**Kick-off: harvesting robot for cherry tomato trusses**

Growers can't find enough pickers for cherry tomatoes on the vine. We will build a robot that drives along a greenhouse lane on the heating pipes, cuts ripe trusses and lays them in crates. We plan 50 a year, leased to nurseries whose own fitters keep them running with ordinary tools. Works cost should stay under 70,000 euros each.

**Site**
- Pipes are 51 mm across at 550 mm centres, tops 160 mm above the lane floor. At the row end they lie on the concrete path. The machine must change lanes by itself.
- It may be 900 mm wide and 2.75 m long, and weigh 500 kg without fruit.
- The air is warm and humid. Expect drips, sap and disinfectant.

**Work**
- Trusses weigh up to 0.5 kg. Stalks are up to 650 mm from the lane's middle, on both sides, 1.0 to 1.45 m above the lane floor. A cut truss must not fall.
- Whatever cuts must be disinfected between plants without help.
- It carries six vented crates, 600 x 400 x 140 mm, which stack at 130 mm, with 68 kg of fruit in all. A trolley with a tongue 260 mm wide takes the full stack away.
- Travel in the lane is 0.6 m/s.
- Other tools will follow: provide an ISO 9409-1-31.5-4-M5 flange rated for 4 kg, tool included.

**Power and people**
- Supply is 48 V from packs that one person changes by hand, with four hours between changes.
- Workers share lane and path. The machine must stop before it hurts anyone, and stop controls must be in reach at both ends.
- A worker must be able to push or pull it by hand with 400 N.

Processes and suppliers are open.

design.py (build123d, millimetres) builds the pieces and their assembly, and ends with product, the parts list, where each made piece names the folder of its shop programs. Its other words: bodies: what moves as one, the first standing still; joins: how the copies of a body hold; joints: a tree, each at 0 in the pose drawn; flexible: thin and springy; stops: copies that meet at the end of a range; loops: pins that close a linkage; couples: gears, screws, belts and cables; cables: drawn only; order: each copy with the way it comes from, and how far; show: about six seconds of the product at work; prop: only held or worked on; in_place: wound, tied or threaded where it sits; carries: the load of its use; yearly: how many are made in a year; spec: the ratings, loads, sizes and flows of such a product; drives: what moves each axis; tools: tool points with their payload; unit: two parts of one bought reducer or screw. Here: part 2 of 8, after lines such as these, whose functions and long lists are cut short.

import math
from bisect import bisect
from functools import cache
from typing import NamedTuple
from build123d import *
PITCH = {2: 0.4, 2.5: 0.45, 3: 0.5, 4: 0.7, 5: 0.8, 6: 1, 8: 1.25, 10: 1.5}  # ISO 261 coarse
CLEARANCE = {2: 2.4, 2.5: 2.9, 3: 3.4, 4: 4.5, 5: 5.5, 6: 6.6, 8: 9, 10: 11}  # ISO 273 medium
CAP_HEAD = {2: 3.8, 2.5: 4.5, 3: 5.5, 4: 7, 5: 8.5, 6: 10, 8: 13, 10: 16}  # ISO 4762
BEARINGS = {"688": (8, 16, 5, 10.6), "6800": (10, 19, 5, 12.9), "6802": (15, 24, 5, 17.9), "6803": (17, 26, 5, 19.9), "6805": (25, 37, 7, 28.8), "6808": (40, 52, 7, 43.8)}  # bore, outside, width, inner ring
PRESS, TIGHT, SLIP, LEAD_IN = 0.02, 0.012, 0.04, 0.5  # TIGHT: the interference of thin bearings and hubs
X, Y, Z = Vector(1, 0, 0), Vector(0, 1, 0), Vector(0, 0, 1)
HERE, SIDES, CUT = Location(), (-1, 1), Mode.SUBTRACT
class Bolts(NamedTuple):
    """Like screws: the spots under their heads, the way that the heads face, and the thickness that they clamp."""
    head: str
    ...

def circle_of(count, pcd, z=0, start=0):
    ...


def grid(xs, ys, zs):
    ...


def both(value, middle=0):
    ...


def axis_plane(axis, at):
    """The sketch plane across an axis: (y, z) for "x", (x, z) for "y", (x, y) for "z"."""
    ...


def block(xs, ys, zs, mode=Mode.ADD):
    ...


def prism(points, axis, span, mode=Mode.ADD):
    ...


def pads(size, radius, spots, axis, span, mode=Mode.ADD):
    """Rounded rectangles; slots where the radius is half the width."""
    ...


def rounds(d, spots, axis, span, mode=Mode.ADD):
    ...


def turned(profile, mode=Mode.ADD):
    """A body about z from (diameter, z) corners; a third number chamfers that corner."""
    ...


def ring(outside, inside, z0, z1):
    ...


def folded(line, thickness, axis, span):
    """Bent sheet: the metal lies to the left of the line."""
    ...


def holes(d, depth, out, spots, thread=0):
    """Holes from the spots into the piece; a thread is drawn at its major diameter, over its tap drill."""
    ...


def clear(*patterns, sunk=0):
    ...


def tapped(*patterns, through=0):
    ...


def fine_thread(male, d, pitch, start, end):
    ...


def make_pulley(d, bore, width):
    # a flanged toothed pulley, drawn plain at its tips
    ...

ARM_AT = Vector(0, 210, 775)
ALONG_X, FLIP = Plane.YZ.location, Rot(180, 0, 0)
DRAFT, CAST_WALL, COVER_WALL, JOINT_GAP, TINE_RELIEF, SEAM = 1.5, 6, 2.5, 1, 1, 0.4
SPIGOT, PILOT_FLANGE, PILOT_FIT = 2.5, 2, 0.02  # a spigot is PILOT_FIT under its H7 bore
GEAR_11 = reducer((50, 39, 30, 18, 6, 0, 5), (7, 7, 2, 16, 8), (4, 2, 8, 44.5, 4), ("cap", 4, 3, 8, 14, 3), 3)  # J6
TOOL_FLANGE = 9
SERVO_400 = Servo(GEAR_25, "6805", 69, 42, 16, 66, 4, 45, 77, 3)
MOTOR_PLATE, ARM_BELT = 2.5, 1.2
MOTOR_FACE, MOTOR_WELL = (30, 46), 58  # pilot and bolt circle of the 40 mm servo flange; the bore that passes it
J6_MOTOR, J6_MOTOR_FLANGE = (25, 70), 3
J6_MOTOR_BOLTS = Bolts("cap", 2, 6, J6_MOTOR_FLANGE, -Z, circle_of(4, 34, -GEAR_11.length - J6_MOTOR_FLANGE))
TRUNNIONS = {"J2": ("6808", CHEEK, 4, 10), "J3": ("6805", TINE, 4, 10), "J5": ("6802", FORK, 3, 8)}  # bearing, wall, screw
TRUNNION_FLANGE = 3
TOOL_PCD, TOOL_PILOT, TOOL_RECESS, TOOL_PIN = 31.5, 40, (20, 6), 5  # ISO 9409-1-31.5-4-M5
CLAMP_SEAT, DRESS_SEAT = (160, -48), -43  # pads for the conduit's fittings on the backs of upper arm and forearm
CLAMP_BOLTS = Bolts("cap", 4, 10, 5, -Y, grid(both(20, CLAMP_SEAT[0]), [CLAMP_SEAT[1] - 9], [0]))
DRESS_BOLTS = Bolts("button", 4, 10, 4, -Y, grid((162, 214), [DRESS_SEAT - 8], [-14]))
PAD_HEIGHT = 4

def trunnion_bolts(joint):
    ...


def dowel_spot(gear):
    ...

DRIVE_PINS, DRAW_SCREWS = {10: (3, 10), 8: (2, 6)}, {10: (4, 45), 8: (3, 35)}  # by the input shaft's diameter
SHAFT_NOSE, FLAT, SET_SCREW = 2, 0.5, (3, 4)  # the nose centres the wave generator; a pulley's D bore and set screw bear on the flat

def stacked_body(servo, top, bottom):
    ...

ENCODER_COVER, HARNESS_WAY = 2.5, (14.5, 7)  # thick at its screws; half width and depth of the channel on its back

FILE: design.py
ENCODER_COVER_BOLTS = Bolts("cap", 2.5, 6, ENCODER_COVER, -Z, circle_of(3, SERVO_400.brake - 8, SERVO_400.levels[5] - ENCODER_COVER, 75))


def make_encoder(servo):
    with BuildPart() as encoder:
        add(stacked_body(servo, *servo.levels[4:6]))
        if servo is SERVO_400:
            tapped(ENCODER_COVER_BOLTS, through=servo.levels[4] - servo.levels[5])
    return encoder.part


def make_encoder_cover():
    """Shuts in the turning end of J2's motor. Its two cheeks hold the harness in a row on the barrel's floor, so that it turns with the upper arm and flexes under the shoulder's cover."""
    d, end, (half, deep) = SERVO_400.brake, SERVO_400.levels[5], HARNESS_WAY
    back = end - ENCODER_COVER
    with BuildPart() as cover:
        turned([(0, end - 1), (d - 13, end - 1), (d - 13, end), (d + 0.5, end), (d + 0.5, end + 3), (d + 4, end + 3), (d + 4, back, 1), (0, back)])
        pads((20, 2), 1, [(20, y) for y in both(half + 1)], "z", (back - deep, back))
        holes(CAP_HEAD[SERVO_400.brake_d] + 1, ENCODER_COVER, Z, SERVO_400.brake_bolts.spots)
        clear(ENCODER_COVER_BOLTS)
    return cover.part


def make_brake_disc(servo):
    with BuildPart() as disc:
        ring(servo.brake - 15, servo.gear.shaft + SLIP, servo.levels[3] - 2.2, servo.levels[4] + 1)
    return disc.part


def make_encoder_disc(servo):
    with BuildPart() as disc:
        ring(servo.brake - 15, servo.gear.shaft + SLIP, servo.levels[4] - 2.3, servo.levels[5])
    return disc.part


def make_cable_sleeve(servo, gear):
    """Keeps the harness off the rotor shaft."""
    with BuildPart() as sleeve:
        ring(gear.bore, gear.bore - 2, servo.levels[5] - 2 + servo.gear.length - gear.length, SPIGOT)
    return sleeve.part


def make_v_ring(gear):
    """Sits on the cable sleeve; its lip runs on the rotor shaft's end, and keeps the grease from the brake and the encoder."""
    d, nose = gear.bore, gear.wave - gear.length
    with BuildPart() as seal:
        turned([(d - 0.3, nose + 4.5), (d + 3, nose + 4.5), (d + 3, nose + 2.5), (d + 1.6, nose + 2), (gear.shaft - 0.6, nose), (gear.shaft - 1.4, nose - 0.45), (d + 0.4, nose + 1.6), (d - 0.3, nose + 1.6)])
    return seal.part


def make_trunnion(joint):
    """Its bearing floats on it, 0.5 from the shoulder: the reducer alone locates the link."""
    bearing, (inner, outer), _, _ = TRUNNIONS[joint]
    bore, outside, width, _ = BEARINGS[bearing]
    step, journal = inner - outer - JOINT_GAP, bore - TIGHT
    with BuildPart() as trunnion:
        turned([(bore - 5, TRUNNION_FLANGE, 1), (outside + 17, TRUNNION_FLANGE, LEAD_IN), (outside + 17, 0), (bore + 3 - SLIP, 0), (bore + 3 - SLIP, step + 0.5), (journal, step + 0.5), (journal, step - width, LEAD_IN), (bore - 5, step - width)])
        clear(trunnion_bolts(joint))
    return trunnion.part


def make_cable_bush(joint):
    """Lines a trunnion's bore, in which the harness twists."""
    bearing, (inner, outer), _, _ = TRUNNIONS[joint]
    bore, _, width, _ = BEARINGS[bearing]
    with BuildPart() as bush:
        turned([(bore - 7, TRUNNION_FLANGE + 1, 0.5), (bore - 1, TRUNNION_FLANGE + 1), (bore - 1, TRUNNION_FLANGE), (bore - 5 - SLIP, TRUNNION_FLANGE), (bore - 5 - SLIP, inner - outer - JOINT_GAP - width), (bore - 7, inner - outer - JOINT_GAP - width, 0.5)])
    return bush.part


def make_pilot(gear, bearing=None):
    """Goes through a tine into the reducer's output and centres one on the other; the output's screws clamp its flange.
    With a bearing's name it holds two of them, for the input shaft. z = 0 is the output face."""
    top, low, spigot = gear.drive.grip, 0.5 - gear.disc, gear.bore - PILOT_FIT
    flange, inside = 2 * dowel_spot(gear).X + 2 * gear.drive.d + 1, [(0, low), (0, top)]
    if bearing:
        _, outside, width, _ = BEARINGS[bearing]
        seat, way = outside - TIGHT, outside - 2
        inside = [(seat, low, 0.3), (seat, low + width), (way, low + width), (way, top - width), (seat, top - width), (seat, top, 0.3)]
    with BuildPart() as pilot:
        turned([(flange, top, LEAD_IN), (flange, top - PILOT_FLANGE), (spigot, top - PILOT_FLANGE), (spigot, low, LEAD_IN), *inside])
        clear(gear.drive)
        holes(gear.dowel + 0.5, PILOT_FLANGE, Z, [dowel_spot(gear) + Z * top])
    return pilot.part


def input_bearings(gear, stage):
    return [Pos(0, 0, z) for z in (0.5 - gear.disc, gear.drive.grip - BEARINGS[stage.bearing][2])]


def drive_pin_place(gear):
    return Pos(0.75 * gear.shaft + 0.5, 0, -gear.disc - DRIVE_PINS[gear.shaft][1])


def draw_screw(gear, stage, inner):
    (d, long), top = DRAW_SCREWS[gear.shaft], stage.pulley_span[1] - inner
    return Bolts("button", d, long, top - (gear.wave - gear.length - SHAFT_NOSE - 0.2), Z, [Vector(0, 0, top)])


def generator_thread(gear):
    d = DRAW_SCREWS[gear.shaft][0]
    return fine_thread(False, d, PITCH[d], gear.wave - gear.length - SHAFT_NOSE - 0.2, gear.floor)


def shaft_flat(d, span):
    block(both(d), (d / 2 - FLAT, d), span, CUT)


def make_input_shaft(gear, stage, inner):
    """From the wave generator through its two bearings to the pulley, hollow for the draw screw; z = 0 is the reducer's output face."""
    d, collar, flange, bore = gear.shaft - PILOT_FIT, gear.shaft + 2.5, 2 * gear.shaft + 2, CLEARANCE[DRAW_SCREWS[gear.shaft][0]]
    face, low, (seat, top) = gear.wave - gear.length, 0.5 - gear.disc, (z - inner for z in stage.pulley_span)
    with BuildPart() as shaft:
        turned([(bore, face - SHAFT_NOSE), (d, face - SHAFT_NOSE, 0.3), (d, face), (flange, face, 0.3), (flange, -gear.disc), (collar, -gear.disc), (collar, low), (d, low), (d, top, 0.3), (bore, top)])
        holes(DRIVE_PINS[gear.shaft][0] - PRESS, -gear.disc - face, -Z, [(drive_pin_place(gear).position.X, 0, face)])
        shaft_flat(gear.shaft, (seat, top))
    return shaft.part


def make_arm_pulley(d, bore, width):
    """Without a hub: its D bore takes the torque, and a set screw sunk between the teeth holds it against the flat's end."""
    with BuildPart() as pulley:
        add(make_pulley(d, bore, width))
        block(both(bore / 2 - 1), (bore / 2 - FLAT, bore / 2 + 1), both(width / 2 + 1))
        holes(SET_SCREW[0], d / 2, Y, [(0, d / 2, 0)])
    return pulley.part


def pulley_thread(d, bore):
    return [{"male": False, "d": SET_SCREW[0], "pitch": PITCH[SET_SCREW[0]], "from": [0, d / 2, 0], "to": [0, bore / 2 - FLAT, 0]}]


def set_screw_place(bore):
    return Plane((0, bore / 2 - FLAT + SET_SCREW[1], 0), z_dir=Y).location


def make_set_screw():
    d, long = SET_SCREW
    with BuildPart() as screw:
        turned([(0, -long), (d, -long, 0.35), (d, 0), (0, 0)])
        with BuildSketch():
            RegularPolygon(d / 4, 6, major_radius=False)
        extrude(amount=-d / 2, mode=CUT)
    return screw.part


def make_servo_motor(stage):
    (across, long, shaft), at, seat = stage.motor, [stage.at], stage.seat
    with BuildPart() as motor:
        pads((across, across), 4, at, "z", (seat - 0.75 * long, seat))
        pads((across - 2, across - 2), 8, at, "z", (seat - long, seat))
        rounds(MOTOR_FACE[0], at, "z", (seat, seat + MOTOR_PLATE))
        rounds(shaft + 0.4, at, "z", (seat - 20.2, seat + MOTOR_PLATE), CUT)
        tapped(stage.motor_bolts)
    return motor.part


def make_motor_shaft(d, length):
    with BuildPart() as shaft:
        turned([(0, -20), (d, -20), (d, length, 0.4), (0, length)])
    return shaft.part


def make_flatted_shaft(stage):
    seat, top = (z - stage.seat for z in stage.pulley_span)
    with BuildPart() as shaft:
        add(make_motor_shaft(stage.motor[2], top))
        shaft_flat(stage.motor[2], (seat, top))
    return shaft.part


def make_motor_plate(stage):
    span = (stage.seat, stage.seat + MOTOR_PLATE)
    with BuildPart() as plate:
        with BuildSketch(axis_plane("z", stage.seat)):
            with Locations(*stage.feet, *[(spot.X, spot.Y) for spot in stage.motor_bolts.spots]):
                Circle(1.25 * stage.d + 1.5)
            make_hull()
        extrude(amount=MOTOR_PLATE)
        rounds(MOTOR_FACE[0] + 0.3, [stage.at], "z", span, CUT)
        pads((CLEARANCE[stage.d] + 2, CLEARANCE[stage.d]), CLEARANCE[stage.d] / 2, stage.feet, "z", span, CUT)  # slots that tension the belt
        clear(stage.motor_bolts)
    return plate.part


def make_wrist_motor():
    face, (across, long), at = -GEAR_11.length, J6_MOTOR, [(0, 0)]
    with BuildPart() as motor:
        pads((across, across), 3, at, "z", (face - long, face))
        rounds(GEAR_11.case - 0.6, at, "z", (face - J6_MOTOR_FLANGE, face))
        rounds(GEAR_11.register - PILOT_FIT, at, "z", (face, face + GEAR_11.cover))
        rounds(GEAR_11.shaft + 0.4, at, "z", (face - 20.2, face + GEAR_11.cover), CUT)
        clear(J6_MOTOR_BOLTS)
    return motor.part


HAND_ROOF = 8
TOOL_BOLTS = Bolts("cap", 5, 14, HAND_ROOF, Z, circle_of(4, TOOL_PCD, TOOL_FLANGE + HAND_ROOF, 45))


def make_tool_flange():
    with BuildPart() as flange:
        turned([(GEAR_11.spigot, 0, LEAD_IN), (TOOL_PILOT, 0, LEAD_IN), (TOOL_PILOT, TOOL_FLANGE, LEAD_IN), (TOOL_RECESS[0], TOOL_FLANGE, LEAD_IN), (TOOL_RECESS[0], TOOL_FLANGE - TOOL_RECESS[1]), (GEAR_11.spigot, TOOL_FLANGE - TOOL_RECESS[1])])
        clear(GEAR_11.drive)
        holes(GEAR_11.dowel + PRESS, GEAR_11.drive.grip, -Z, [dowel_spot(GEAR_11)])
        tapped(TOOL_BOLTS, through=TOOL_FLANGE)
        holes(TOOL_PIN + 0.01, 7, Z, [(TOOL_PCD / 2, 0, TOOL_FLANGE)])
    return flange.part


# ================================================================ the hand: x along the tool, camera on -y, blades opening in z
HAND_Y, HAND_HALF, HAND_LENGTH, HAND_LEG, HAND_SKIN, HAND_FLOOR = (-26, 44), 18, 117, 6, 2, 3
NOSE_X, NOSE_Y, NOSE_SLOT = (HAND_LENGTH + HAND_FLOOR, 168), (-19, 24), (136, 13, 14)  # slot: floor, half height, half width
PUSH_ROD = (28, 90, 8)  # across, long, rod
PIVOT_X, SHEAR_Y, BLADE, BLADE_LENGTH, BLADE_TAIL, BLADE_LINK, BEVEL, EDGE_OVERLAP = 198, 6, 3, 48, (20, 14), 28, 30, 0.5
BLADE_OPEN, BLADE_WIDEST = 7, 22
CARRIER_Y, PAD, PAD_SPAN, PAD_RIBS = SHEAR_Y + BLADE, 6, (11, BLADE_LENGTH), (0.4, 1, 12)  # ribs: tips, valleys, count
PAD_LEVELS, PAD_WEBS = (3, 8.5, 17), (5, 8.3, 3.6, 2)  # behind the face, the back's front, its rear; webs: count, pitch, width, lean
PAD_SLEEVE, PAD_PLATE, PAD_SPOTS = (5, 3.2, 5), 2, [(x, 12.75) for x in (22, 42)]  # the sleeves stop the plate when the pad's back is squeezed by 1
PAD_BOLTS = [Bolts("button", 3, long, grip, Z * side, [Vector(x, y, side * (BLADE + PAD_SLEEVE[2] + PAD_PLATE)) for x, y in PAD_SPOTS])
             for side, long, grip in ((1, 10, PAD_SLEEVE[2] + PAD_PLATE), (-1, 14, BLADE + PAD_SLEEVE[2] + PAD_PLATE))]
LEG_MIDDLES = (HAND_Y[0] + HAND_LEG / 2, HAND_Y[1] - HAND_LEG / 2)
CAMERA_SHELF, LAMP_SHELF, HAND_BRACKET, HAND_CAMERA, HAND_CAMERA_Y, LAMP_Y, LAMP = 60, 26, 3, (42, 23), -57, -97, (30, 68, 22)
LAMP_BOARD, LAMP_BOSS = (22, 60, 1.6), 5
HAND_FLANGE = Pos(-TOOL_FLANGE, 0, 0) * ALONG_X
HAND_SIDE_BOLTS = [Bolts("button", 3, 6, HAND_SKIN, Z * side, grid((14, HAND_LENGTH - 16), LEG_MIDDLES, [side * (HAND_HALF + HAND_SKIN)])) for side in SIDES]
HAND_FLOOR_BOLTS = Bolts("button", 3, 8, HAND_FLOOR, X, grid([NOSE_X[0]], LEG_MIDDLES, both(9)))
NOSE_BOLTS = Bolts("cap", 3, 25, NOSE_SLOT[0] - HAND_LENGTH, X, grid([NOSE_SLOT[0]], both(9), both(9)))
CARRIER_BOLTS = Bolts("button", 3, 14, NOSE_Y[1] - NOSE_SLOT[1], Y, grid((147, 161), [NOSE_Y[1]], both(9)))
HAND_BRACKET_BOLTS = Bolts("button", 3, 8, HAND_BRACKET, -Y, grid([80], [HAND_Y[0] - HAND_BRACKET], both(10)))
HAND_CAMERA_BOLTS = Bolts("button", 3, 6, HAND_BRACKET, -X, grid([CAMERA_SHELF], [HAND_CAMERA_Y], both(10)))
LAMP_FLOOR = LAMP_SHELF + HAND_BRACKET
LAMP_BOLTS = Bolts("button", 3, 10, LAMP_BOSS + LAMP_BOARD[2], X, grid([LAMP_FLOOR + LAMP_BOSS + LAMP_BOARD[2]], [LAMP_Y], both(14)))
LAMP_BOARD_PLACE = Pos(LAMP_FLOOR + LAMP_BOSS, LAMP_Y, 0) * ALONG_X
HAND_LEAD_HOLE = (22, 10)  # place along the hand, diameter


def blade_tail(opening):
    """x and z of a blade's link pin, and x of the push rod's pin."""
    tail = Vector(-BLADE_TAIL[0], BLADE_TAIL[1], 0).rotate(Axis.Z, -opening)
    return PIVOT_X + tail.X, tail.Y, PIVOT_X + tail.X - math.sqrt(BLADE_LINK ** 2 - tail.Y ** 2)


_, TAIL_Z, ROD_PIN_X = blade_tail(BLADE_OPEN)
BLADE_SIDES = [Pos(PIVOT_X, SHEAR_Y - 0.02, 0) * Rot(turn, 0, 0) for turn in (-90, 90)]
BLADES = [side * Pos(0, 0, 0.01) * Rot(0, 0, BLADE_OPEN) for side in BLADE_SIDES]
LINKS = [side * Pos(ROD_PIN_X - PIVOT_X, 0, -BLADE - 0.01) * Rot(0, 0, -math.degrees(math.asin(TAIL_Z / BLADE_LINK))) for side in BLADE_SIDES]


def make_hand_frame():
    with BuildPart() as frame:
        inner = (HAND_Y[0] + HAND_LEG, HAND_Y[1] - HAND_LEG)
        prism([(0, HAND_Y[0], 2), (HAND_LENGTH, HAND_Y[0]), (HAND_LENGTH, inner[0]), (HAND_ROOF, inner[0], 4.5), (HAND_ROOF, inner[1], 4.5), (HAND_LENGTH, inner[1]), (HAND_LENGTH, HAND_Y[1]), (0, HAND_Y[1], 2)], "z", both(HAND_HALF))
        bolts = TOOL_BOLTS.moved(HAND_FLANGE)
        holes(CLEARANCE[bolts.d], HAND_ROOF, -X, [spot - X * HAND_ROOF for spot in bolts.spots])
        holes(TOOL_PIN + 0.01, 5, -X, [(0, TOOL_PCD / 2, 0)])
        holes(HAND_LEAD_HOLE[1], HAND_LEG, -Y, [(HAND_LEAD_HOLE[0], HAND_Y[0], 0)])
        tapped(*HAND_SIDE_BOLTS, HAND_FLOOR_BOLTS)
        tapped(HAND_BRACKET_BOLTS, through=HAND_LEG)
    return frame.part


def make_hand_side():
    with BuildPart() as side:
        pads((HAND_LENGTH, HAND_Y[1] - HAND_Y[0]), 2, [(HAND_LENGTH / 2, sum(HAND_Y) / 2)], "z", (HAND_HALF, HAND_HALF + HAND_SKIN))
        clear(HAND_SIDE_BOLTS[1])
    return side.part


def make_hand_floor():
    with BuildPart() as floor:
        pads((HAND_Y[1] - HAND_Y[0] + 5, 44), 3, [(sum(HAND_Y) / 2, 0)], "x", (HAND_LENGTH, NOSE_X[0]))
        rounds(PUSH_ROD[2] + 3, [(0, 0)], "x", (HAND_LENGTH, NOSE_X[0]), CUT)
        clear(HAND_FLOOR_BOLTS, NOSE_BOLTS)
    return floor.part


def make_nose():
    with BuildPart() as nose:
        pads((NOSE_Y[1] - NOSE_Y[0], 2 * HAND_HALF), 2, [(sum(NOSE_Y) / 2, 0)], "x", NOSE_X)
        pads((2 * NOSE_SLOT[1], 2 * NOSE_SLOT[2]), 0.5, [(0, 0)], "x", (NOSE_SLOT[0], NOSE_X[1]), CUT)
        rounds(PUSH_ROD[2] + 3, [(0, 0)], "x", NOSE_X, CUT)
        rounds(8, [(ROD_PIN_X, 0)], "y", (NOSE_SLOT[1], NOSE_Y[1]), CUT)  # the driver's way to the rod's pin
        clear(NOSE_BOLTS, CARRIER_BOLTS)
    return nose.part


def make_push_rod_case():
    with BuildPart() as case:
        pads((PUSH_ROD[0], PUSH_ROD[0]), 3, [(0, 0)], "x", (HAND_LENGTH - PUSH_ROD[1], HAND_LENGTH))
        rounds(PUSH_ROD[2] + 0.1, [(0, 0)], "x", (HAND_LENGTH - 45, HAND_LENGTH), CUT)
        tapped(NOSE_BOLTS)
    return case.part


ROD_EYE = Bolts("cap", 3, 5, 0, Y, [Vector(ROD_PIN_X, SHEAR_Y - BLADE - 0.1, 0)])


def make_push_rod():
    with BuildPart() as rod:
        rounds(PUSH_ROD[2], [(0, 0)], "x", (HAND_LENGTH - 40, ROD_PIN_X + 4))
        for side in SIDES:
            block((ROD_PIN_X - 9, ROD_PIN_X + 5), (side * ROD_EYE.spots[0].Y, side * 5), both(5), CUT)
        tapped(ROD_EYE, through=2 * ROD_EYE.spots[0].Y)
    return rod.part


def make_blade_carrier():
    with BuildPart() as carrier:
        half = NOSE_SLOT[2] - 0.6
        prism([(141, -half, 1), (168, -half, 3), (175, -4.5, 3), (191, -4.5, 2), (194, -7, 2), (PIVOT_X + 7, -7, 5), (PIVOT_X + 7, 7, 5), (194, 7, 2), (191, 4.5, 2), (175, 4.5, 3), (168, half, 3), (141, half, 1)], "y", (CARRIER_Y, NOSE_SLOT[1]))
        pads((20.5, 7.6), 3.8, [(159.75, 0)], "y", (0, 20), CUT)
        tapped(CARRIER_BOLTS, through=4)
        holes(4, 4, Y, [(PIVOT_X, NOSE_SLOT[1], 0)], 4)
    return carrier.part


EDGE_FROM = 12


def make_blade():
    """Stainless 420, hardened, both faces ground; z = 0 is the shear face."""
    with BuildPart() as blade:
        prism([(EDGE_FROM, -EDGE_OVERLAP), (BLADE_LENGTH, -EDGE_OVERLAP), (BLADE_LENGTH, PAD_LEVELS[2], 4), (13, PAD_LEVELS[2], 8), (-6, 6, 6), (-27.5, -13, 4), (-21, -21, 4), (-2, -7.5, 8), (7, -7, 5)], "z", (0, BLADE))
        prism([(-EDGE_OVERLAP, 0), (-EDGE_OVERLAP + 4 / math.tan(math.radians(BEVEL)), 4), (-EDGE_OVERLAP, 4)], "x", (EDGE_FROM, BLADE_LENGTH), CUT)
        holes(5 + SLIP, BLADE, Z, [(0, 0, BLADE)])
        holes(3, BLADE, Z, [(x, y, BLADE) for x, y in [(-BLADE_TAIL[0], -BLADE_TAIL[1]), *PAD_SPOTS]], BLADE)
    return blade.part


def make_blade_link():
    with BuildPart() as link:
        pads((BLADE_LINK + 9, 9), 4.5, [(BLADE_LINK / 2, 0)], "z", (0, BLADE))
        holes(4 + SLIP, BLADE, Z, [(0, 0, BLADE), (BLADE_LINK, 0, BLADE)])
    return link.part


def make_grip_pad():
    """Holds the stalk on the fruit's side of the cut. Its ribbed face stands on slanting webs, which fold by up to 3 and draw the stalk in; a stalk of 5 meets about 10 N."""
    (start, end), (tip, valley, count), (face, back, rear), (webs, pitch, wide, lean) = PAD_SPAN, PAD_RIBS, PAD_LEVELS, PAD_WEBS
    ribs = [(start + (end - start) * k / (2 * count), (valley, tip)[k % 2]) for k in range(2 * count + 1)]
    last = start + (webs - 1) * pitch + wide
    with BuildPart() as pad:
        prism([*ribs, (end, face), (last, face), (last + lean, back), (last + lean, rear, 4), (start + lean, rear, 2), (start + lean, back), (start, face)], "z", (0, PAD))
        for x in (start + k * pitch for k in range(webs - 1)):
            prism([(x + wide, face, 0.4), (x + pitch, face, 0.4), (x + pitch + lean, back, 0.4), (x + wide + lean, back, 0.4)], "z", (0, PAD), CUT)
        rounds(PAD_SLEEVE[0], PAD_SPOTS, "z", (0, PAD), CUT)
    return pad.part


def make_pad_plate():
    """Clamps a pad's back to its blade, and leaves the webs free."""
    _, back, rear = PAD_LEVELS
    with BuildPart() as plate:
        pads((32, rear - back), 3, [(sum(x for x, _ in PAD_SPOTS) / 2, (back + rear) / 2)], "z", (0, PAD_PLATE))
        rounds(CLEARANCE[3], PAD_SPOTS, "z", (0, PAD_PLATE), CUT)
    return plate.part


def make_pad_spacer():
    """Lifts the lower blade's pad over the upper blade."""
    with BuildPart() as spacer:
        prism([(15, 1, 1), (BLADE_LENGTH, 1, 1), (BLADE_LENGTH, PAD_LEVELS[2], 4), (15, PAD_LEVELS[2], 2)], "z", (0, BLADE))
        rounds(CLEARANCE[3], PAD_SPOTS, "z", (0, BLADE), CUT)
    return spacer.part


@cache
def make_shoulder_screw(d, shoulder, thread, length):
    with BuildPart() as screw:
        turned([(0, -shoulder - length), (thread, -shoulder - length, 0.3), (thread, -shoulder), (d, -shoulder), (d, 0), (d + 2.5, 0), (d + 2.5, 2.5, 0.3), (0, 2.5)])
        with BuildSketch(Plane.XY.offset(2.5)):
            RegularPolygon(1, 6, major_radius=False)
        extrude(amount=-1.6, mode=CUT)
    return screw.part


def make_hand_bracket():
    with BuildPart() as bracket:
        folded([(92, HAND_Y[0]), (CAMERA_SHELF, HAND_Y[0]), (CAMERA_SHELF, -74), (LAMP_SHELF, -74), (LAMP_SHELF, LAMP_Y - 14)], HAND_BRACKET, "z", both(22))
        clear(HAND_BRACKET_BOLTS, HAND_CAMERA_BOLTS)
        tapped(LAMP_BOLTS, through=HAND_BRACKET)
    return bracket.part


def make_hand_camera():
    with BuildPart() as camera:
        back = CAMERA_SHELF + HAND_BRACKET
        pads((HAND_CAMERA[0], HAND_CAMERA[0]), 6, [(HAND_CAMERA_Y, 0)], "x", (back, back + HAND_CAMERA[1]))
        rounds(9, [(HAND_CAMERA_Y, z) for z in both(9)], "x", (back + HAND_CAMERA[1] - 1, back + HAND_CAMERA[1]), CUT)
        tapped(HAND_CAMERA_BOLTS)
    return camera.part


def make_lamp_hood():
    with BuildPart() as hood:
        at, front = [(LAMP_Y, 0)], LAMP_FLOOR + LAMP[2]
        pads(LAMP[:2], 4, at, "x", (LAMP_FLOOR, front))
        pads((LAMP[0] - 5, LAMP[1] - 5), 1.5, at, "x", (LAMP_FLOOR + 2, front), CUT)
        rounds(7, [(spot.Y, spot.Z) for spot in LAMP_BOLTS.spots], "x", (LAMP_FLOOR, LAMP_FLOOR + LAMP_BOSS))
        rounds(5, [(LAMP_Y, 27)], "x", (LAMP_FLOOR, LAMP_FLOOR + 2), CUT)
        clear(LAMP_BOLTS)
    return hood.part


def make_lamp_window():
    with BuildPart() as window:
        pads(LAMP[:2], 4, [(LAMP_Y, 0)], "x", (LAMP_FLOOR + LAMP[2], LAMP_FLOOR + LAMP[2] + 2))
    return window.part


def make_lamp_board():
    with BuildPart() as board:
        pads(LAMP_BOARD[:2], 1, [(0, 0)], "z", (0, LAMP_BOARD[2]))
        rounds(3.2, [(0, spot.Z) for spot in LAMP_BOLTS.spots], "z", (0, LAMP_BOARD[2]), CUT)
    return board.part


# ---------------------------------------------------------------- the conduit's fittings
CONDUIT, GLAND_THREAD = 22, 20
DRESS_Y = DRESS_SEAT - PAD_HEIGHT
DRESS_GLAND = Vector(178, DRESS_Y - 24, 26)
CLAMP_EYE = Vector(CLAMP_SEAT[0], CLAMP_SEAT[1] - PAD_HEIGHT - 19, 0)
PLUG_AXIS = (DRESS_Y - 16, 1)


def make_dress_plate():
    with BuildPart() as plate:
        folded([(DRESS_Y - 43, DRESS_GLAND.Z), (DRESS_Y, DRESS_GLAND.Z), (DRESS_Y, -23)][::-1], 2, "x", (152, 222))
        block((200, 222), (DRESS_Y - 50, DRESS_Y - 14), both(40), CUT)
        rounds(GLAND_THREAD + 0.3, [(DRESS_GLAND.X, DRESS_GLAND.Y)], "z", both(5, DRESS_GLAND.Z), CUT)
        clear(DRESS_BOLTS)
    return plate.part


def make_conduit_gland():
    with BuildPart() as gland:
        turned([(15, -12), (GLAND_THREAD, -12), (GLAND_THREAD, 0), (33, 0), (33, 5, 1), (28, 5), (28, 9), (31, 9), (31, 30, 2), (CONDUIT + 0.5, 30), (CONDUIT + 0.5, 6), (15, 6)])
    return gland.part


def make_hand_plug():
    with BuildPart() as plug:
        block((154, 220), (DRESS_Y - 4, DRESS_Y - 2), (-20, 8))
        for d, span in ((19, (156, 222)), (23, (172, 186)), (23, (198, 212))):
            rounds(d, [PLUG_AXIS], "x", span)
        block((172, 212), (DRESS_Y - 10, DRESS_Y - 3), both(5, PLUG_AXIS[1]))
        clear(DRESS_BOLTS)
    return plug.part


def make_conduit_clamp():
    with BuildPart() as clamp:
        foot = CLAMP_SEAT[1] - PAD_HEIGHT
        block(both(26, CLAMP_EYE.X), (foot - CLAMP_BOLTS.grip, foot), both(10))
        rounds(CONDUIT + 8, [(CLAMP_EYE.X, CLAMP_EYE.Y)], "z", both(10))
        rounds(CONDUIT + 0.5, [(CLAMP_EYE.X, CLAMP_EYE.Y)], "z", both(10), CUT)
        clear(CLAMP_BOLTS)
    return clamp.part


# ================================================================ the cart: x across the lane, y along it, z from the floor
PIPE_D, GAUGE, PIPE_TOP, PIPE_Y, TRESTLES = 51, 550, 160, (-1620, 1600), range(-1560, 1600, 1500)
MIDDLE = 630
HALF_TURN = Pos(0, 2 * MIDDLE, 0) * Rot(0, 0, 180)  # the base is the same from either end
ENDS = (HERE, HALF_TURN)
CHASSIS_X, CHASSIS_Y, CHASSIS_Z, END_PLATE = (314, 320), both(750, MIDDLE), (168, 430), 4
TAIL, TAIL_Z = 440, (204, 300)  # the chassis' sides run on under the crates and carry the rear bumper behind them
REAR = Pos(0, TAIL, 0) * HALF_TURN
BUMPERS = (HERE, REAR)
FLOOR, FLOOR_HALF = 434, 331
ROLLER_D, ROLLER_FLANGE, ROLLER_X, AXLE_D, AXLE_HALF, AXLE_Y = 100, (130, 10), (252, 296), 25, 350, both(630, MIDDLE)
AXLE_Z = PIPE_TOP + ROLLER_D / 2
WHEEL_D, WHEEL_X, WHEEL_Y, WHEEL_Z = 203, (328, 384), both(430, MIDDLE), 214  # on the path, the rollers' treads stand 47.5 high and meet the 51 pipes almost level
SWING_AT, SWING_BEAM, SWING_PLATE, SWING = Vector(0, WHEEL_Y[0], 290), (30, 60), (100, 326), 1  # the front wheels' axle rocks 6 up and down, so that all four bear
SWING_LUG, SWING_BOSS, SWING_BUSH, SWING_SLEEVE = 6, 24, (16, 18, 2), (15.95, 10.5, 40)  # bush: bore, outside, flange
CROSS_TUBES, TUBE, TUBE_WALL = (200, MIDDLE, 1060), 40, 3
HANGER_X, SHAFT_SLOT = (60, 66), 30
SKIRT_HALF, SKIRT_FRONT, SKIRT_Z, SKIRT_CORNER, SHEET = 400, -170, (312, 399), 75, 2
SKIRT_LAND = (316, 336)
BUMPER_FRONT, BUMPER_Z, LEG_X, LEG_Z = -200, (210, 257), (352, 400), 170
EDGE_DEPTH = 60
BODY_HALF, BODY_Y, DECK, DECK_STRIP = 315, (3, 1220), 775, 258
FRAME_HALF, FRAME_TOP = BODY_HALF - SHEET, DECK - SHEET
FRAME_X, RAIL_Z = FRAME_HALF - TUBE / 2, FRAME_TOP - TUBE / 2
FRAME_Y = (BODY_Y[0] + TUBE / 2, 390, BODY_Y[1] - TUBE / 2)
FRONT_SEAM, FRONT_HALF, PAN_Z, DECK_LIP = 637, 296, 760, (370, 800)
PEDESTAL, PEDESTAL_TOP, PEDESTAL_LEG = 190, 20, (52, 8)
PEDESTAL_RAILS = both((PEDESTAL - TUBE) / 2, ARM_AT.Y)  # under the arm's bolts; they take its moments to the top rails
DOOR_HALF, DOOR_Z, DOOR_Y, HINGE_D, DOOR_SWING = 223, (409, 631), (-176, -174), 8, 140
HINGE_AT = Vector(0, -175, DOOR_Z[0] - HINGE_D / 2 - 0.5)
WING_X, WING_TOP = (240, 315), 556
BATTERY, BATTERY_X, BATTERY_FRONT, BATTERY_TRAY = (196, 290, 148), 106, -135, SHEET  # the tray's floor is level with the skirt's top
BATTERY_KEY = (10, 20, (12, FLOOR + 34))  # across, long, place: a pack that is upside down stands out, and the door stays open
FRONT_BAND, JAMB_TOP, PENDANT_WAY = (604, FRONT_SEAM - 1, 1), 555, 620  # band: from, to, thick
PUSH_BUTTON = 22  # IEC 60947-5-1 panel hole

# tower and conveyor
POST_X, POST_Y, POST_TOP, POST_WALL = (218, 258), (1220, 1300), 1600, 6
LIFT_X = sum(POST_X) / 2
LIFT_PULLEY, LIFT_BELT, LIFT_Y, LIFT_Z, LIFT_STROKE = 70, (15, 2), 1305, (372, 1642), 700
LIFT_TEETH, CONVEYOR_TEETH, BELT_PITCH = 45, 23, 5  # AT5 and T5
LIFT_BLOCKS, FORK_X, FORK_END, TRAY_TOP, FORK_SHEET = (490, 670), 203, 1835, 465, 4  # lowered, the carriage leaves a finger's 25 above the skirt
FORK_RIM, TRAY_Y, TRAY_BACK, TRAY_SLOT = 27, 1228, (1260, 1380), 140  # the tray is open behind, and sets the stack down on a trolley's 260 wide tongue
CRATE, CRATE_PITCH, CRATE_Y, CRATE_BAND = (400, 600, 140), 130, 1530, 14  # Euro crate 600 x 400
CRATE_FOOT, CRATE_SLOTS = (CRATE[0] - 32, CRATE[1] - 32, CRATE[2] - CRATE_PITCH), (10, 60, 75, 60)  # slots: wide, high, middle, pitch
CONE_D, CONE_PLAY = 16, 0.5  # eight cones centre the stack's foot on the tray
CONES = grid(both(CRATE_FOOT[0] / 2 + CONE_PLAY + CONE_D / 2), both(220, CRATE_Y), [TRAY_TOP]) + grid(both(160), both(CRATE_FOOT[1] / 2 + CONE_PLAY + CONE_D / 2, CRATE_Y), [TRAY_TOP])
BELT_TOP, CONVEYOR_PULLEY, CONVEYOR_BELT, CONVEYOR_X, CONVEYOR_Y, CONVEYOR_SHAFT = 1132, 36, (25, 2), 150, (404, 1200), 12
CONVEYOR_Z = BELT_TOP - CONVEYOR_BELT[1] - CONVEYOR_PULLEY / 2
TABLE_Z, TABLE_HALF, TABLE_Y, STAND_X, TIE_Z = (1064, 1068), 265, (378, 1216), (116, 120, 152), 919
CHEEK_X, CHEEK_TOP, PULLER_Y, PULLER_STROKE = (204, 207), 1200, 1168, 730
CRATE_WALL, HOOK_PLAY = 15, 8  # the end wall's inner face; the top one of six stacked crates lies within 5.5 of its place
STOP_Y, STOP_Z, STOP_NOTCH = 378, (1085, 1265), (90, 70, 1222)
GUARD_HALF, GUARD_Z, GUARD_LIP, GUARD_TAB = 206, (1450, 1659), (38, 48), (266, 1495, 1544)
COVER_X, COVER_LOW, COVER_TOP, COVER_BACK = (283, 285), 1200, 1715, 1352
GATE_AT, GATE_Y, GATE_TIP, GATE_WEB, GATE_SWING, GATE_ARM = (226, 1220), (1412, 1826), 189.5, 218, 22, (25, 50)
RAMP, GATE_STOP = (25, 12), (172, 22, 60)  # the runner's lead-in: run, drop; the upper ledge's rear stop: reach, length, slope
RUNNER = BELT_TOP + CRATE[2] - CRATE_BAND
CATCH = RUNNER + CRATE_PITCH + 20

# tiller, pendant, mast and cup
TILLER_ROOT, TILLER_SLOPE, TILLER_TOP, TILLER_PLATE = 708, 35, 905, 5
TILLER_END = -TILLER_PLATE - (TILLER_TOP - TILLER_ROOT) / math.tan(math.radians(TILLER_SLOPE))
BAR_AT, BAR_D, BAR_LENGTH, BAR_WALL, BAR_BRACKET = (-490, 972), 28, 380, 6, 8
PENDANT_AT, PENDANT = Vector(0, -400, 803), (256, 55, 188)
MAST, MAST_Y, MAST_FOOT, MAST_TOP, MAST_HEAD = (40, 30), 23, 6, 978, (31, 986, 1084)
SIDE_CAMERA = (25, 25, 90)
CUP_AT, CUP_D, CUP_Z, CUP_BOX = (199, -58), 100, (672, 797), (-116, 668, 62)


def facing(spot, out, x_dir):
    return Plane(spot, x_dir=x_dir, z_dir=out).location


def on_sides(head, d, length, grip, x, ys, zs):
    """The same screws on the left and on the right, heads outward."""
    return [Bolts(head, d, length, grip, X * side, grid([side * x], ys, zs)) for side in SIDES]


def from_above(head, d, length, grip, xs, ys, z):
    return Bolts(head, d, length, grip, Z, grid(xs, ys, [z + grip]))


class FlangeBearing(NamedTuple):
    bore: float
    width: float
    spacing: float
    foot: float
    high: float
    d: float
    length: float

    @property
    def bolts(self):
        return Bolts("cap", self.d, self.length, self.foot, Z, grid(both(self.spacing / 2), [0], [self.foot]))


class Gearmotor(NamedTuple):
    """A right-angle gearmotor with a hollow output that clamps its shaft; z = 0 is its mounting face."""
    size: float
    width: float
    motor: tuple
    bore: float
    d: float
    length: float

    @property
    def bolts(self):
        return Bolts("cap", self.d, self.length, self.width, Z, grid(both(0.3 * self.size), both(0.3 * self.size), [self.width]))


PCJT25, KFL001 = FlangeBearing(AXLE_D, 70, 99, 11, 27, 10, 25), FlangeBearing(CONVEYOR_SHAFT, 38, 48, 6.5, 14.5, 6, 18)
BIG_DRIVE, SMALL_DRIVE = Gearmotor(96, 59, (56, 150), AXLE_D, 6, 65), Gearmotor(44, 31, (30, 70), CONVEYOR_SHAFT, 3, 35)
AXLE_BEARINGS = [facing((side * CHASSIS_X[1], y, z), X * side, Y) for y, z in ((AXLE_Y[0], AXLE_Z), (AXLE_Y[1], AXLE_Z), (LIFT_Y, LIFT_Z[0])) for side in SIDES]
TRAVEL_DRIVE, LIFT_DRIVE = facing((HANGER_X[0], AXLE_Y[1], AXLE_Z), -X, -Y), facing((HANGER_X[1], LIFT_Y, LIFT_Z[0]), X, -Y)
WHEELS = [facing((side * CHASSIS_X[0], y, WHEEL_Z), X * side, Y) for y in WHEEL_Y for side in SIDES]
WHEEL_BOLTS = Bolts("button", 6, 16, CHASSIS_X[1] - CHASSIS_X[0], Z, circle_of(4, 84, CHASSIS_X[1] - CHASSIS_X[0], 45))
SWING_PIVOT = facing(SWING_AT, Y, X)
SWING_BOLT = Bolts("cap", 10, 65, TUBE + 2 * SWING_LUG, Y, [SWING_AT + Y * (TUBE / 2 + SWING_LUG)])
CONVEYOR_BEARINGS = [facing((side * CHEEK_X[1], y, CONVEYOR_Z), X * side, Z) for y in CONVEYOR_Y for side in SIDES]
CONVEYOR_DRIVE = facing(CONVEYOR_BEARINGS.pop(1).position, X, Y)
GATE_LUG = 4
GATE_LUGS = [facing((side * GATE_AT[0], y + way * 6, GATE_AT[1]), Y * way, X * side) for side in SIDES for y, way in zip(GATE_Y, SIDES)]
GATE_DRIVES = [lug * Pos(0, 0, GATE_LUG) * Rot(0, 0, 90 * side) for lug, side in zip(GATE_LUGS[1::2], SIDES)]
LUG_REACH = POST_X[1] - GATE_AT[0]
LUG_BOLTS = Bolts("button", 5, 14, GATE_LUG, -X, grid([LUG_REACH - GATE_LUG], both(12), [28]))

FLOOR_BOLTS = from_above("button", 6, 16, FLOOR - CHASSIS_Z[1], both(235), CROSS_TUBES, CHASSIS_Z[1])
SKIRT_SIDE_BOLTS = from_above("button", 4, 6, SHEET, [323], (*both(200, MIDDLE), *both(690, MIDDLE)), FLOOR)
SKIRT_END_BOLTS = from_above("button", 4, 6, SHEET, (-232, 232), [-152], FLOOR)
BUMPER_BOLTS = Bolts("button", 6, 16, 3, -Y, grid((-260, 0, 260), [CHASSIS_Y[0] - 3], [284]))
SILL_X, STAY_Y, STAY_Z, STAY_D = SKIRT_HALF - 1, (MIDDLE, 1440), 232, 14  # the stays keep the sills off the wheels
SILL_BOLTS = on_sides("button", 5, 12, SHEET, SILL_X, [BUMPER_FRONT + 18], (221, 239))
SILL_STAY_BOLTS = on_sides("button", 5, 12, SHEET, SILL_X, STAY_Y, [STAY_Z])
STAY_BOLTS = [Bolts("cap", 5, 16, CHASSIS_X[1] - CHASSIS_X[0], -X * side, grid([side * CHASSIS_X[0]], STAY_Y, [STAY_Z])) for side in SIDES]
GUARD_X = (COVER_X[0], COVER_X[0] + 3)
GUARD_TOP_BOLTS = on_sides("button", 5, 14, GUARD_X[1] - GUARD_X[0], GUARD_X[1], (1480, 1620, 1760), GATE_AT[1:])
GUARD_FOOT_BOLTS = [Bolts("button", 5, 40, CHASSIS_X[0] - GUARD_X[0], -X * side, grid([side * GUARD_X[0]], (1480, 1740), [280])) for side in SIDES]
GUARD_SLEEVE = (10, 5.5, CHASSIS_X[0] - GUARD_X[1])
LEG_BOLTS = Bolts("button", 4, 10, 3, -Y, grid((362, 378), [BUMPER_FRONT], [228]))
SCANNER_BOLTS = Bolts("cap", 5, 14, CHASSIS_X[1] - CHASSIS_X[0], X, grid([-CHASSIS_X[0]], [-102], (222, 244)))
PANEL_BOLTS = Bolts("button", 5, 12, SHEET, X, grid([BODY_HALF], (FRAME_Y[0], FRAME_Y[2]), (470, 690)) + grid([BODY_HALF], both(200, sum(BODY_Y) / 2), [RAIL_Z]))
STRIP_BOLTS = from_above("cap", 5, 12, SHEET, [FRAME_X], (*both(545, sum(BODY_Y) / 2), *both(275, sum(BODY_Y) / 2)), FRAME_TOP)
PANEL_TURN = Pos(0, sum(BODY_Y), 0) * Rot(0, 0, 180)
LOW_FRONT_BOLTS = Bolts("button", 5, 12, 3, -Y, grid(both(FRAME_X), [0], (470, 533, 585)))
FRONT_BOLTS = Bolts("button", 6, 16, 3, -Y, grid(both(279), [0], [RAIL_Z]) + grid(both(248), [0], [RAIL_Z - 5]))
TILLER_BOLTS = Bolts("button", 8, 60, TILLER_PLATE + BODY_Y[0] + TUBE, -Y, grid((*both(216), *both(40)), [-TILLER_PLATE], [RAIL_Z - 7]) + grid(both(115), [-TILLER_PLATE], [FRONT_SEAM + 24]))
BACK_BOLTS = Bolts("button", 5, 12, SHEET, Y, grid(both(170), [BODY_Y[1] + SHEET], [RAIL_Z]))
BACK_FOOT_BOLTS = from_above("button", 4, 6, SHEET, both(170), [1240], FLOOR)
FAN = (120, 25)  # across, deep; it sits behind the louvre on the right
PAN_BOLTS = from_above("button", 5, 12, SHEET, [-200], FRAME_Y[:1], FRAME_TOP)
MAST_BOLTS = from_above("cap", 6, 20, MAST_FOOT + SHEET, both(37), FRAME_Y[:1], FRAME_TOP)

CUP_BOLTS = from_above("button", 5, 14, 2 * SHEET, both(40, CUP_AT[0]), FRAME_Y[:1], FRAME_TOP)
WING_BOLTS = from_above("button", 4, 6, SHEET, [295], (-100, -30), FLOOR)
HOOD_HALF, HOOD_TOP, HOOD_Y = DOOR_HALF + 3, 598, (DOOR_Y[1] + 3, -3)
BATTERY_HOOD_BOLTS = from_above("button", 4, 6, SHEET, [HOOD_HALF + 11], (-100, -30), FLOOR)
LOUVRE, LOUVRE_HOLE = 150, 125  # the cut-out of a cabinet filter
LOUVRE_PLACE = facing((BODY_HALF, sum(BODY_Y) / 2, 600), X, Y)
CATCH_BOLTS = from_above("cap", 4, 10, 6, [216], (-133, -124), FLOOR)
STAND_FOOT_BOLTS = from_above("button", 6, 20, STAND_X[1] - STAND_X[0] + SHEET, [140], (FRAME_Y[1] + 6, FRAME_Y[2]), FRAME_TOP)
STAND_TURN = Pos(0, FRAME_Y[1] + 6 + FRAME_Y[2], 0) * Rot(0, 0, 180)
STAND_MIDDLE = (FRAME_Y[1] + 6 + FRAME_Y[2]) / 2
TIE_Y = both(330, STAND_MIDDLE)
TIE_BOLTS = Bolts("cap", 6, 16, STAND_X[1] - STAND_X[0], X, grid([STAND_X[1]], TIE_Y, [TIE_Z]))
TABLE_BOLTS = from_above("button", 4, 8, TABLE_Z[1] - TABLE_Z[0], [140], (*both(310, STAND_MIDDLE), STAND_MIDDLE), TABLE_Z[0])
CHEEK_BOLTS = from_above("button", 4, 8, 3, both(184), (500, 800, 1100), TABLE_Z[1])
BED_Z = (BELT_TOP - CONVEYOR_BELT[1] - 12.1, BELT_TOP - CONVEYOR_BELT[1] - 0.1)
BED_X, BED_Y = (152, CHEEK_X[0]), both(370, sum(CONVEYOR_Y) / 2)
BED_BOLTS = on_sides("button", 5, 16, 3, CHEEK_X[1], (*both(240, sum(BED_Y) / 2), sum(BED_Y) / 2), [sum(BED_Z) / 2])
STOP_BOLTS = on_sides("button", 4, 12, 3, CHEEK_X[1], [399], (1165, 1185))
SENSOR_AT = (530, BELT_TOP + 28)
SENSOR_BOLTS = Bolts("cap", 3, 16, 12, -X, grid([-CHEEK_X[1] - 12], both(13, SENSOR_AT[0]), [SENSOR_AT[1]]))
POST_BOLTS = on_sides("cap", 6, 14, 8, POST_X[1] + 8, (1238, 1284), (470, 600, 740))
GATE_ARM_BOLTS = on_sides("button", 6, 35, COVER_X[1] - POST_X[1], COVER_X[1], (1240, 1284), both(11, GATE_AT[1]))
DECK_TOP, DECK_SEAL = FRAME_TOP + SHEET, (3, 2)  # the deck is flush with the side panels' strips; the seal over their seam, free and squeezed
COVER_FOOT = DECK_TOP + DECK_SEAL[1]
SEAL_SLEEVE = (8, 4.5, DECK_SEAL[1])  # in the seal's holes: the cover's screws come tight on them
COVER_BOLTS = from_above("button", 4, 12, SHEET + DECK_SEAL[1], [248], (*both(190, sum(BODY_Y) / 2), 1160), DECK_TOP)
GUARD_BOLTS = Bolts("button", 5, 8, SHEET, -Y, grid(both(LIFT_X), [POST_Y[0] - SHEET], (1507, 1532)))
LIP_BOLTS = Bolts("button", 4, 10, SHEET, -Y, grid(both(222), DECK_LIP[:1], [DECK + 15]))
IDLER_PLATE = 3
IDLER_BOLTS = [Bolts("button", 5, 8, IDLER_PLATE, X * side, grid([side * (20 + IDLER_PLATE)], (1238, 1284), [1578])) for side in SIDES]
IDLER_AXLE_BOLTS = [Bolts("button", 6, 12, IDLER_PLATE, X * side, grid([side * (20 + IDLER_PLATE)], [LIFT_Y], LIFT_Z[1:])) for side in SIDES]
POSTS = [Pos(side * LIFT_X, 0, 0) for side in SIDES]
HOOD_BOLTS = Bolts("cap", 4, 50, 40 + 2 * IDLER_PLATE, X, grid([20 + IDLER_PLATE], [1248], [POST_TOP + 12]))
SWITCH_AT, SWITCH_DEPTH, FORK_TOP = (LIFT_X + 4, 1428), 21, 730  # the fork passes 3 from the switch in the last 15 of its stroke
SWITCH_BOLTS = Bolts("cap", 3, 20, 15, Y, grid(SWITCH_AT[:1], [POST_Y[1] + 15], both(10, SWITCH_AT[1])))
HEAD_BOLTS = Bolts("cap", 6, 18, 3 + BAR_BRACKET, Z, grid(both(11), both(34, TILLER_END), [TILLER_TOP + 8 + 3 + BAR_BRACKET]))
BAR_BOLTS = Bolts("cap", 6, 16, BAR_BRACKET, -Z, grid(both(13), BAR_AT[:1], [BAR_AT[1] - BAR_D / 2 - BAR_BRACKET]))
PENDANT_BACK = PENDANT_AT.Y + PENDANT[1]
PENDANT_BOLTS = Bolts("button", 4, 10, 3, Y, grid(both(37.5), [PENDANT_BACK + 3], both(37.5, PENDANT_AT.Z)))  # VESA 75


class Guide(NamedTuple):
    """A profile rail along x on z = 0, with its end stops, and its block at x = 0."""
    rail: tuple  # wide, high
    block: tuple  # long, wide, top
    pattern: float
    travel: tuple
    screws: tuple
    d: float
    length: float

    @property
    def bolts(self):
        return Bolts("cap", self.d, self.length, self.rail[1] - self.d - 1, Z, grid(self.screws, [0], [self.rail[1] - self.d - 1]))

    def block_bolts(self, grip, length):
        return Bolts("cap", self.d, length, grip, Z, grid(both(self.pattern / 2), both(self.pattern / 2), [self.block[2] + grip]))


LIFT_GUIDE = Guide((15, 13), (64, 34, 24), 26, (0, LIFT_BLOCKS[1] - LIFT_BLOCKS[0] + LIFT_STROKE), (40, *range(100, 880, 120), 880), 4, 14)  # SHS15V; the end holes and every second one between are screwed
PULLER_GUIDE = Guide((15, 10), (58, 32, 16), 25, (0, PULLER_STROKE), range(45, PULLER_STROKE, 160), 3, 10)  # MGN15H; every fourth hole
WASHERS = {3: (7, 3.2, 0.5), 4: (9, 4.3, 0.8)}  # ISO 7089; they keep the screws off the bottom of the guide blocks' threads
LIFT_RAILS = [facing((side * LIFT_X, POST_Y[1], LIFT_BLOCKS[0]), Y, Z) for side in SIDES]
LIFT_BLOCK_PLACES = [rail * Pos(z - LIFT_BLOCKS[0], 0, 0) for rail in LIFT_RAILS for z in LIFT_BLOCKS]
FORK_Y = POST_Y[1] + LIFT_GUIDE.block[2]
BLOCK_THREAD = 4  # the depth of both guides' threads
FORK_BOLTS = LIFT_GUIDE.block_bolts(FORK_SHEET + WASHERS[4][2], 8)
LIFT_CLAMP_BOLTS = Bolts("cap", 4, 25, 19, Y, grid(both(13), [FORK_Y + FORK_SHEET + 19], both(15, sum(LIFT_BLOCKS) / 2)))
PULLER_RAIL = facing((0, PULLER_Y, TABLE_Z[1]), Z, -Y)
PULLER_SHEET, PULLER_Z = 3, BELT_TOP + 0.1
PULLER_BOLTS = PULLER_GUIDE.block_bolts(PULLER_Z + PULLER_SHEET - TABLE_Z[1] - PULLER_GUIDE.block[2], 55).moved(PULLER_RAIL)
PULLER_CLAMP_BOLTS = from_above("button", 4, 10, PULLER_SHEET, [130], both(8, PULLER_Y), PULLER_Z)
PULLER_TURN = Pos(0, 2 * PULLER_Y, 0) * Rot(0, 0, 180)
CAMERA_PLACES = {tilt: Pos(x, MAST_Y, z) * Rot(0, tilt, 0) for tilt, x, z in ((30, -68, 938), (0, -60, 845))}
MAST_TURN = Pos(0, 2 * MAST_Y, 0) * Rot(0, 0, 180)
CAMERA_BOLTS = Bolts("button", 3, 5, SHEET, X, grid([SHEET], [1], both(22.5)))
LANE_CAMERA = Pos(15, MAST_Y + MAST[1] / 2, 1038) * Rot(0, 0, 90)  # in the mast's head: it looks ahead over the handlebar, for driving
HEAD_WINDOW, MAST_LID = (-14, 1034), (1066, 1088)
MAST_LID_BOLTS = on_sides("button", 3, 5, SHEET, MAST_HEAD[0] + SHEET, (2, 28), [1075])
BRACKET_BOLTS = {tilt: Bolts("button", 4, 12, SHEET, -Y, grid([-9], [MAST_Y - MAST[1] / 2 - SHEET], both(11, z))) for tilt, z in ((30, 925), (0, 845))}
CORNER_MIDDLE = (SKIRT_HALF - SKIRT_CORNER / 2, SKIRT_FRONT + SKIRT_CORNER / 2)


def on_corner(side, z, along=0):
    out = Vector(side, -1, 0).normalized()
    return facing(Vector(side * (CORNER_MIDDLE[0] + along), CORNER_MIDDLE[1] + along, z), out, Z)


STOP_BUTTON, CORNER_LAMPS = on_corner(1, 345, -8), (on_corner(-1, 366, 12), on_corner(-1, 328, 12))
RESET_BUTTON = on_corner(-1, 328, -16)
DOOR_LAMPS = [facing((0, DOOR_Y[0], z), -Y, Z) for z in (499, 469)]
BEHIND_PANEL = Pos(0, 0, -SHEET) * FLIP


class Unit(NamedTuple):
    """A bought box of the electrics, on the body's floor."""
    size: tuple
    at: tuple

    @property
    def place(self):
        return Pos(*self.at, FLOOR)

    @property
    def bolts(self):
        return Bolts("button", 4, 6, 2, Z, [Vector(side * (self.size[0] / 2 + 7), side * (self.size[1] / 2 - 10), 2) for side in SIDES])


ARM_CONTROLLER, INVERTER, COMPUTER = Unit((357, 320, 94), (0, 580)), Unit((160, 270, 90), (-170, 900)), Unit((140, 200, 70), (20, 870))
CONVERTER, FUSE, SAFETY_RELAY = Unit((130, 90, 40), (20, 1052)), Unit((50, 80, 34), (-215, 275)), Unit((90, 45, 100), (-190, 360))
CONTACTORS = [Unit((56, 56, 66), (-115, y)) for y in (244, 305)]
COMBINER, PRECHARGE, BACKUP_CELL = Unit((90, 40, 60), (150, 238)), Unit((50, 40, 30), (0, 300)), Unit((30, 50, 25), (-235, 700))
MAIN_SWITCH = facing((-90, -FRONT_BAND[2], PENDANT_WAY), -Y, X)  # behind the battery door's top
MAIN_SWITCH_BOLTS = Bolts("button", 4, 10, BODY_Y[0] + FRONT_BAND[2], Z, grid(both(22), [0], [0]))
DRIVERS = [Unit((100, 80, 36), (190, y)) for y in (800, 900, 1000, 1120)]
BRANCH_FUSES = Unit((90, 45, 40), (170, 392))
EARTH_AT, EARTH_BAR = (-170, 1110), (70, 10, 6)
EARTH_BOLTS = from_above("cap", 4, 10, EARTH_BAR[2], both(28, EARTH_AT[0]), EARTH_AT[1:], FLOOR)
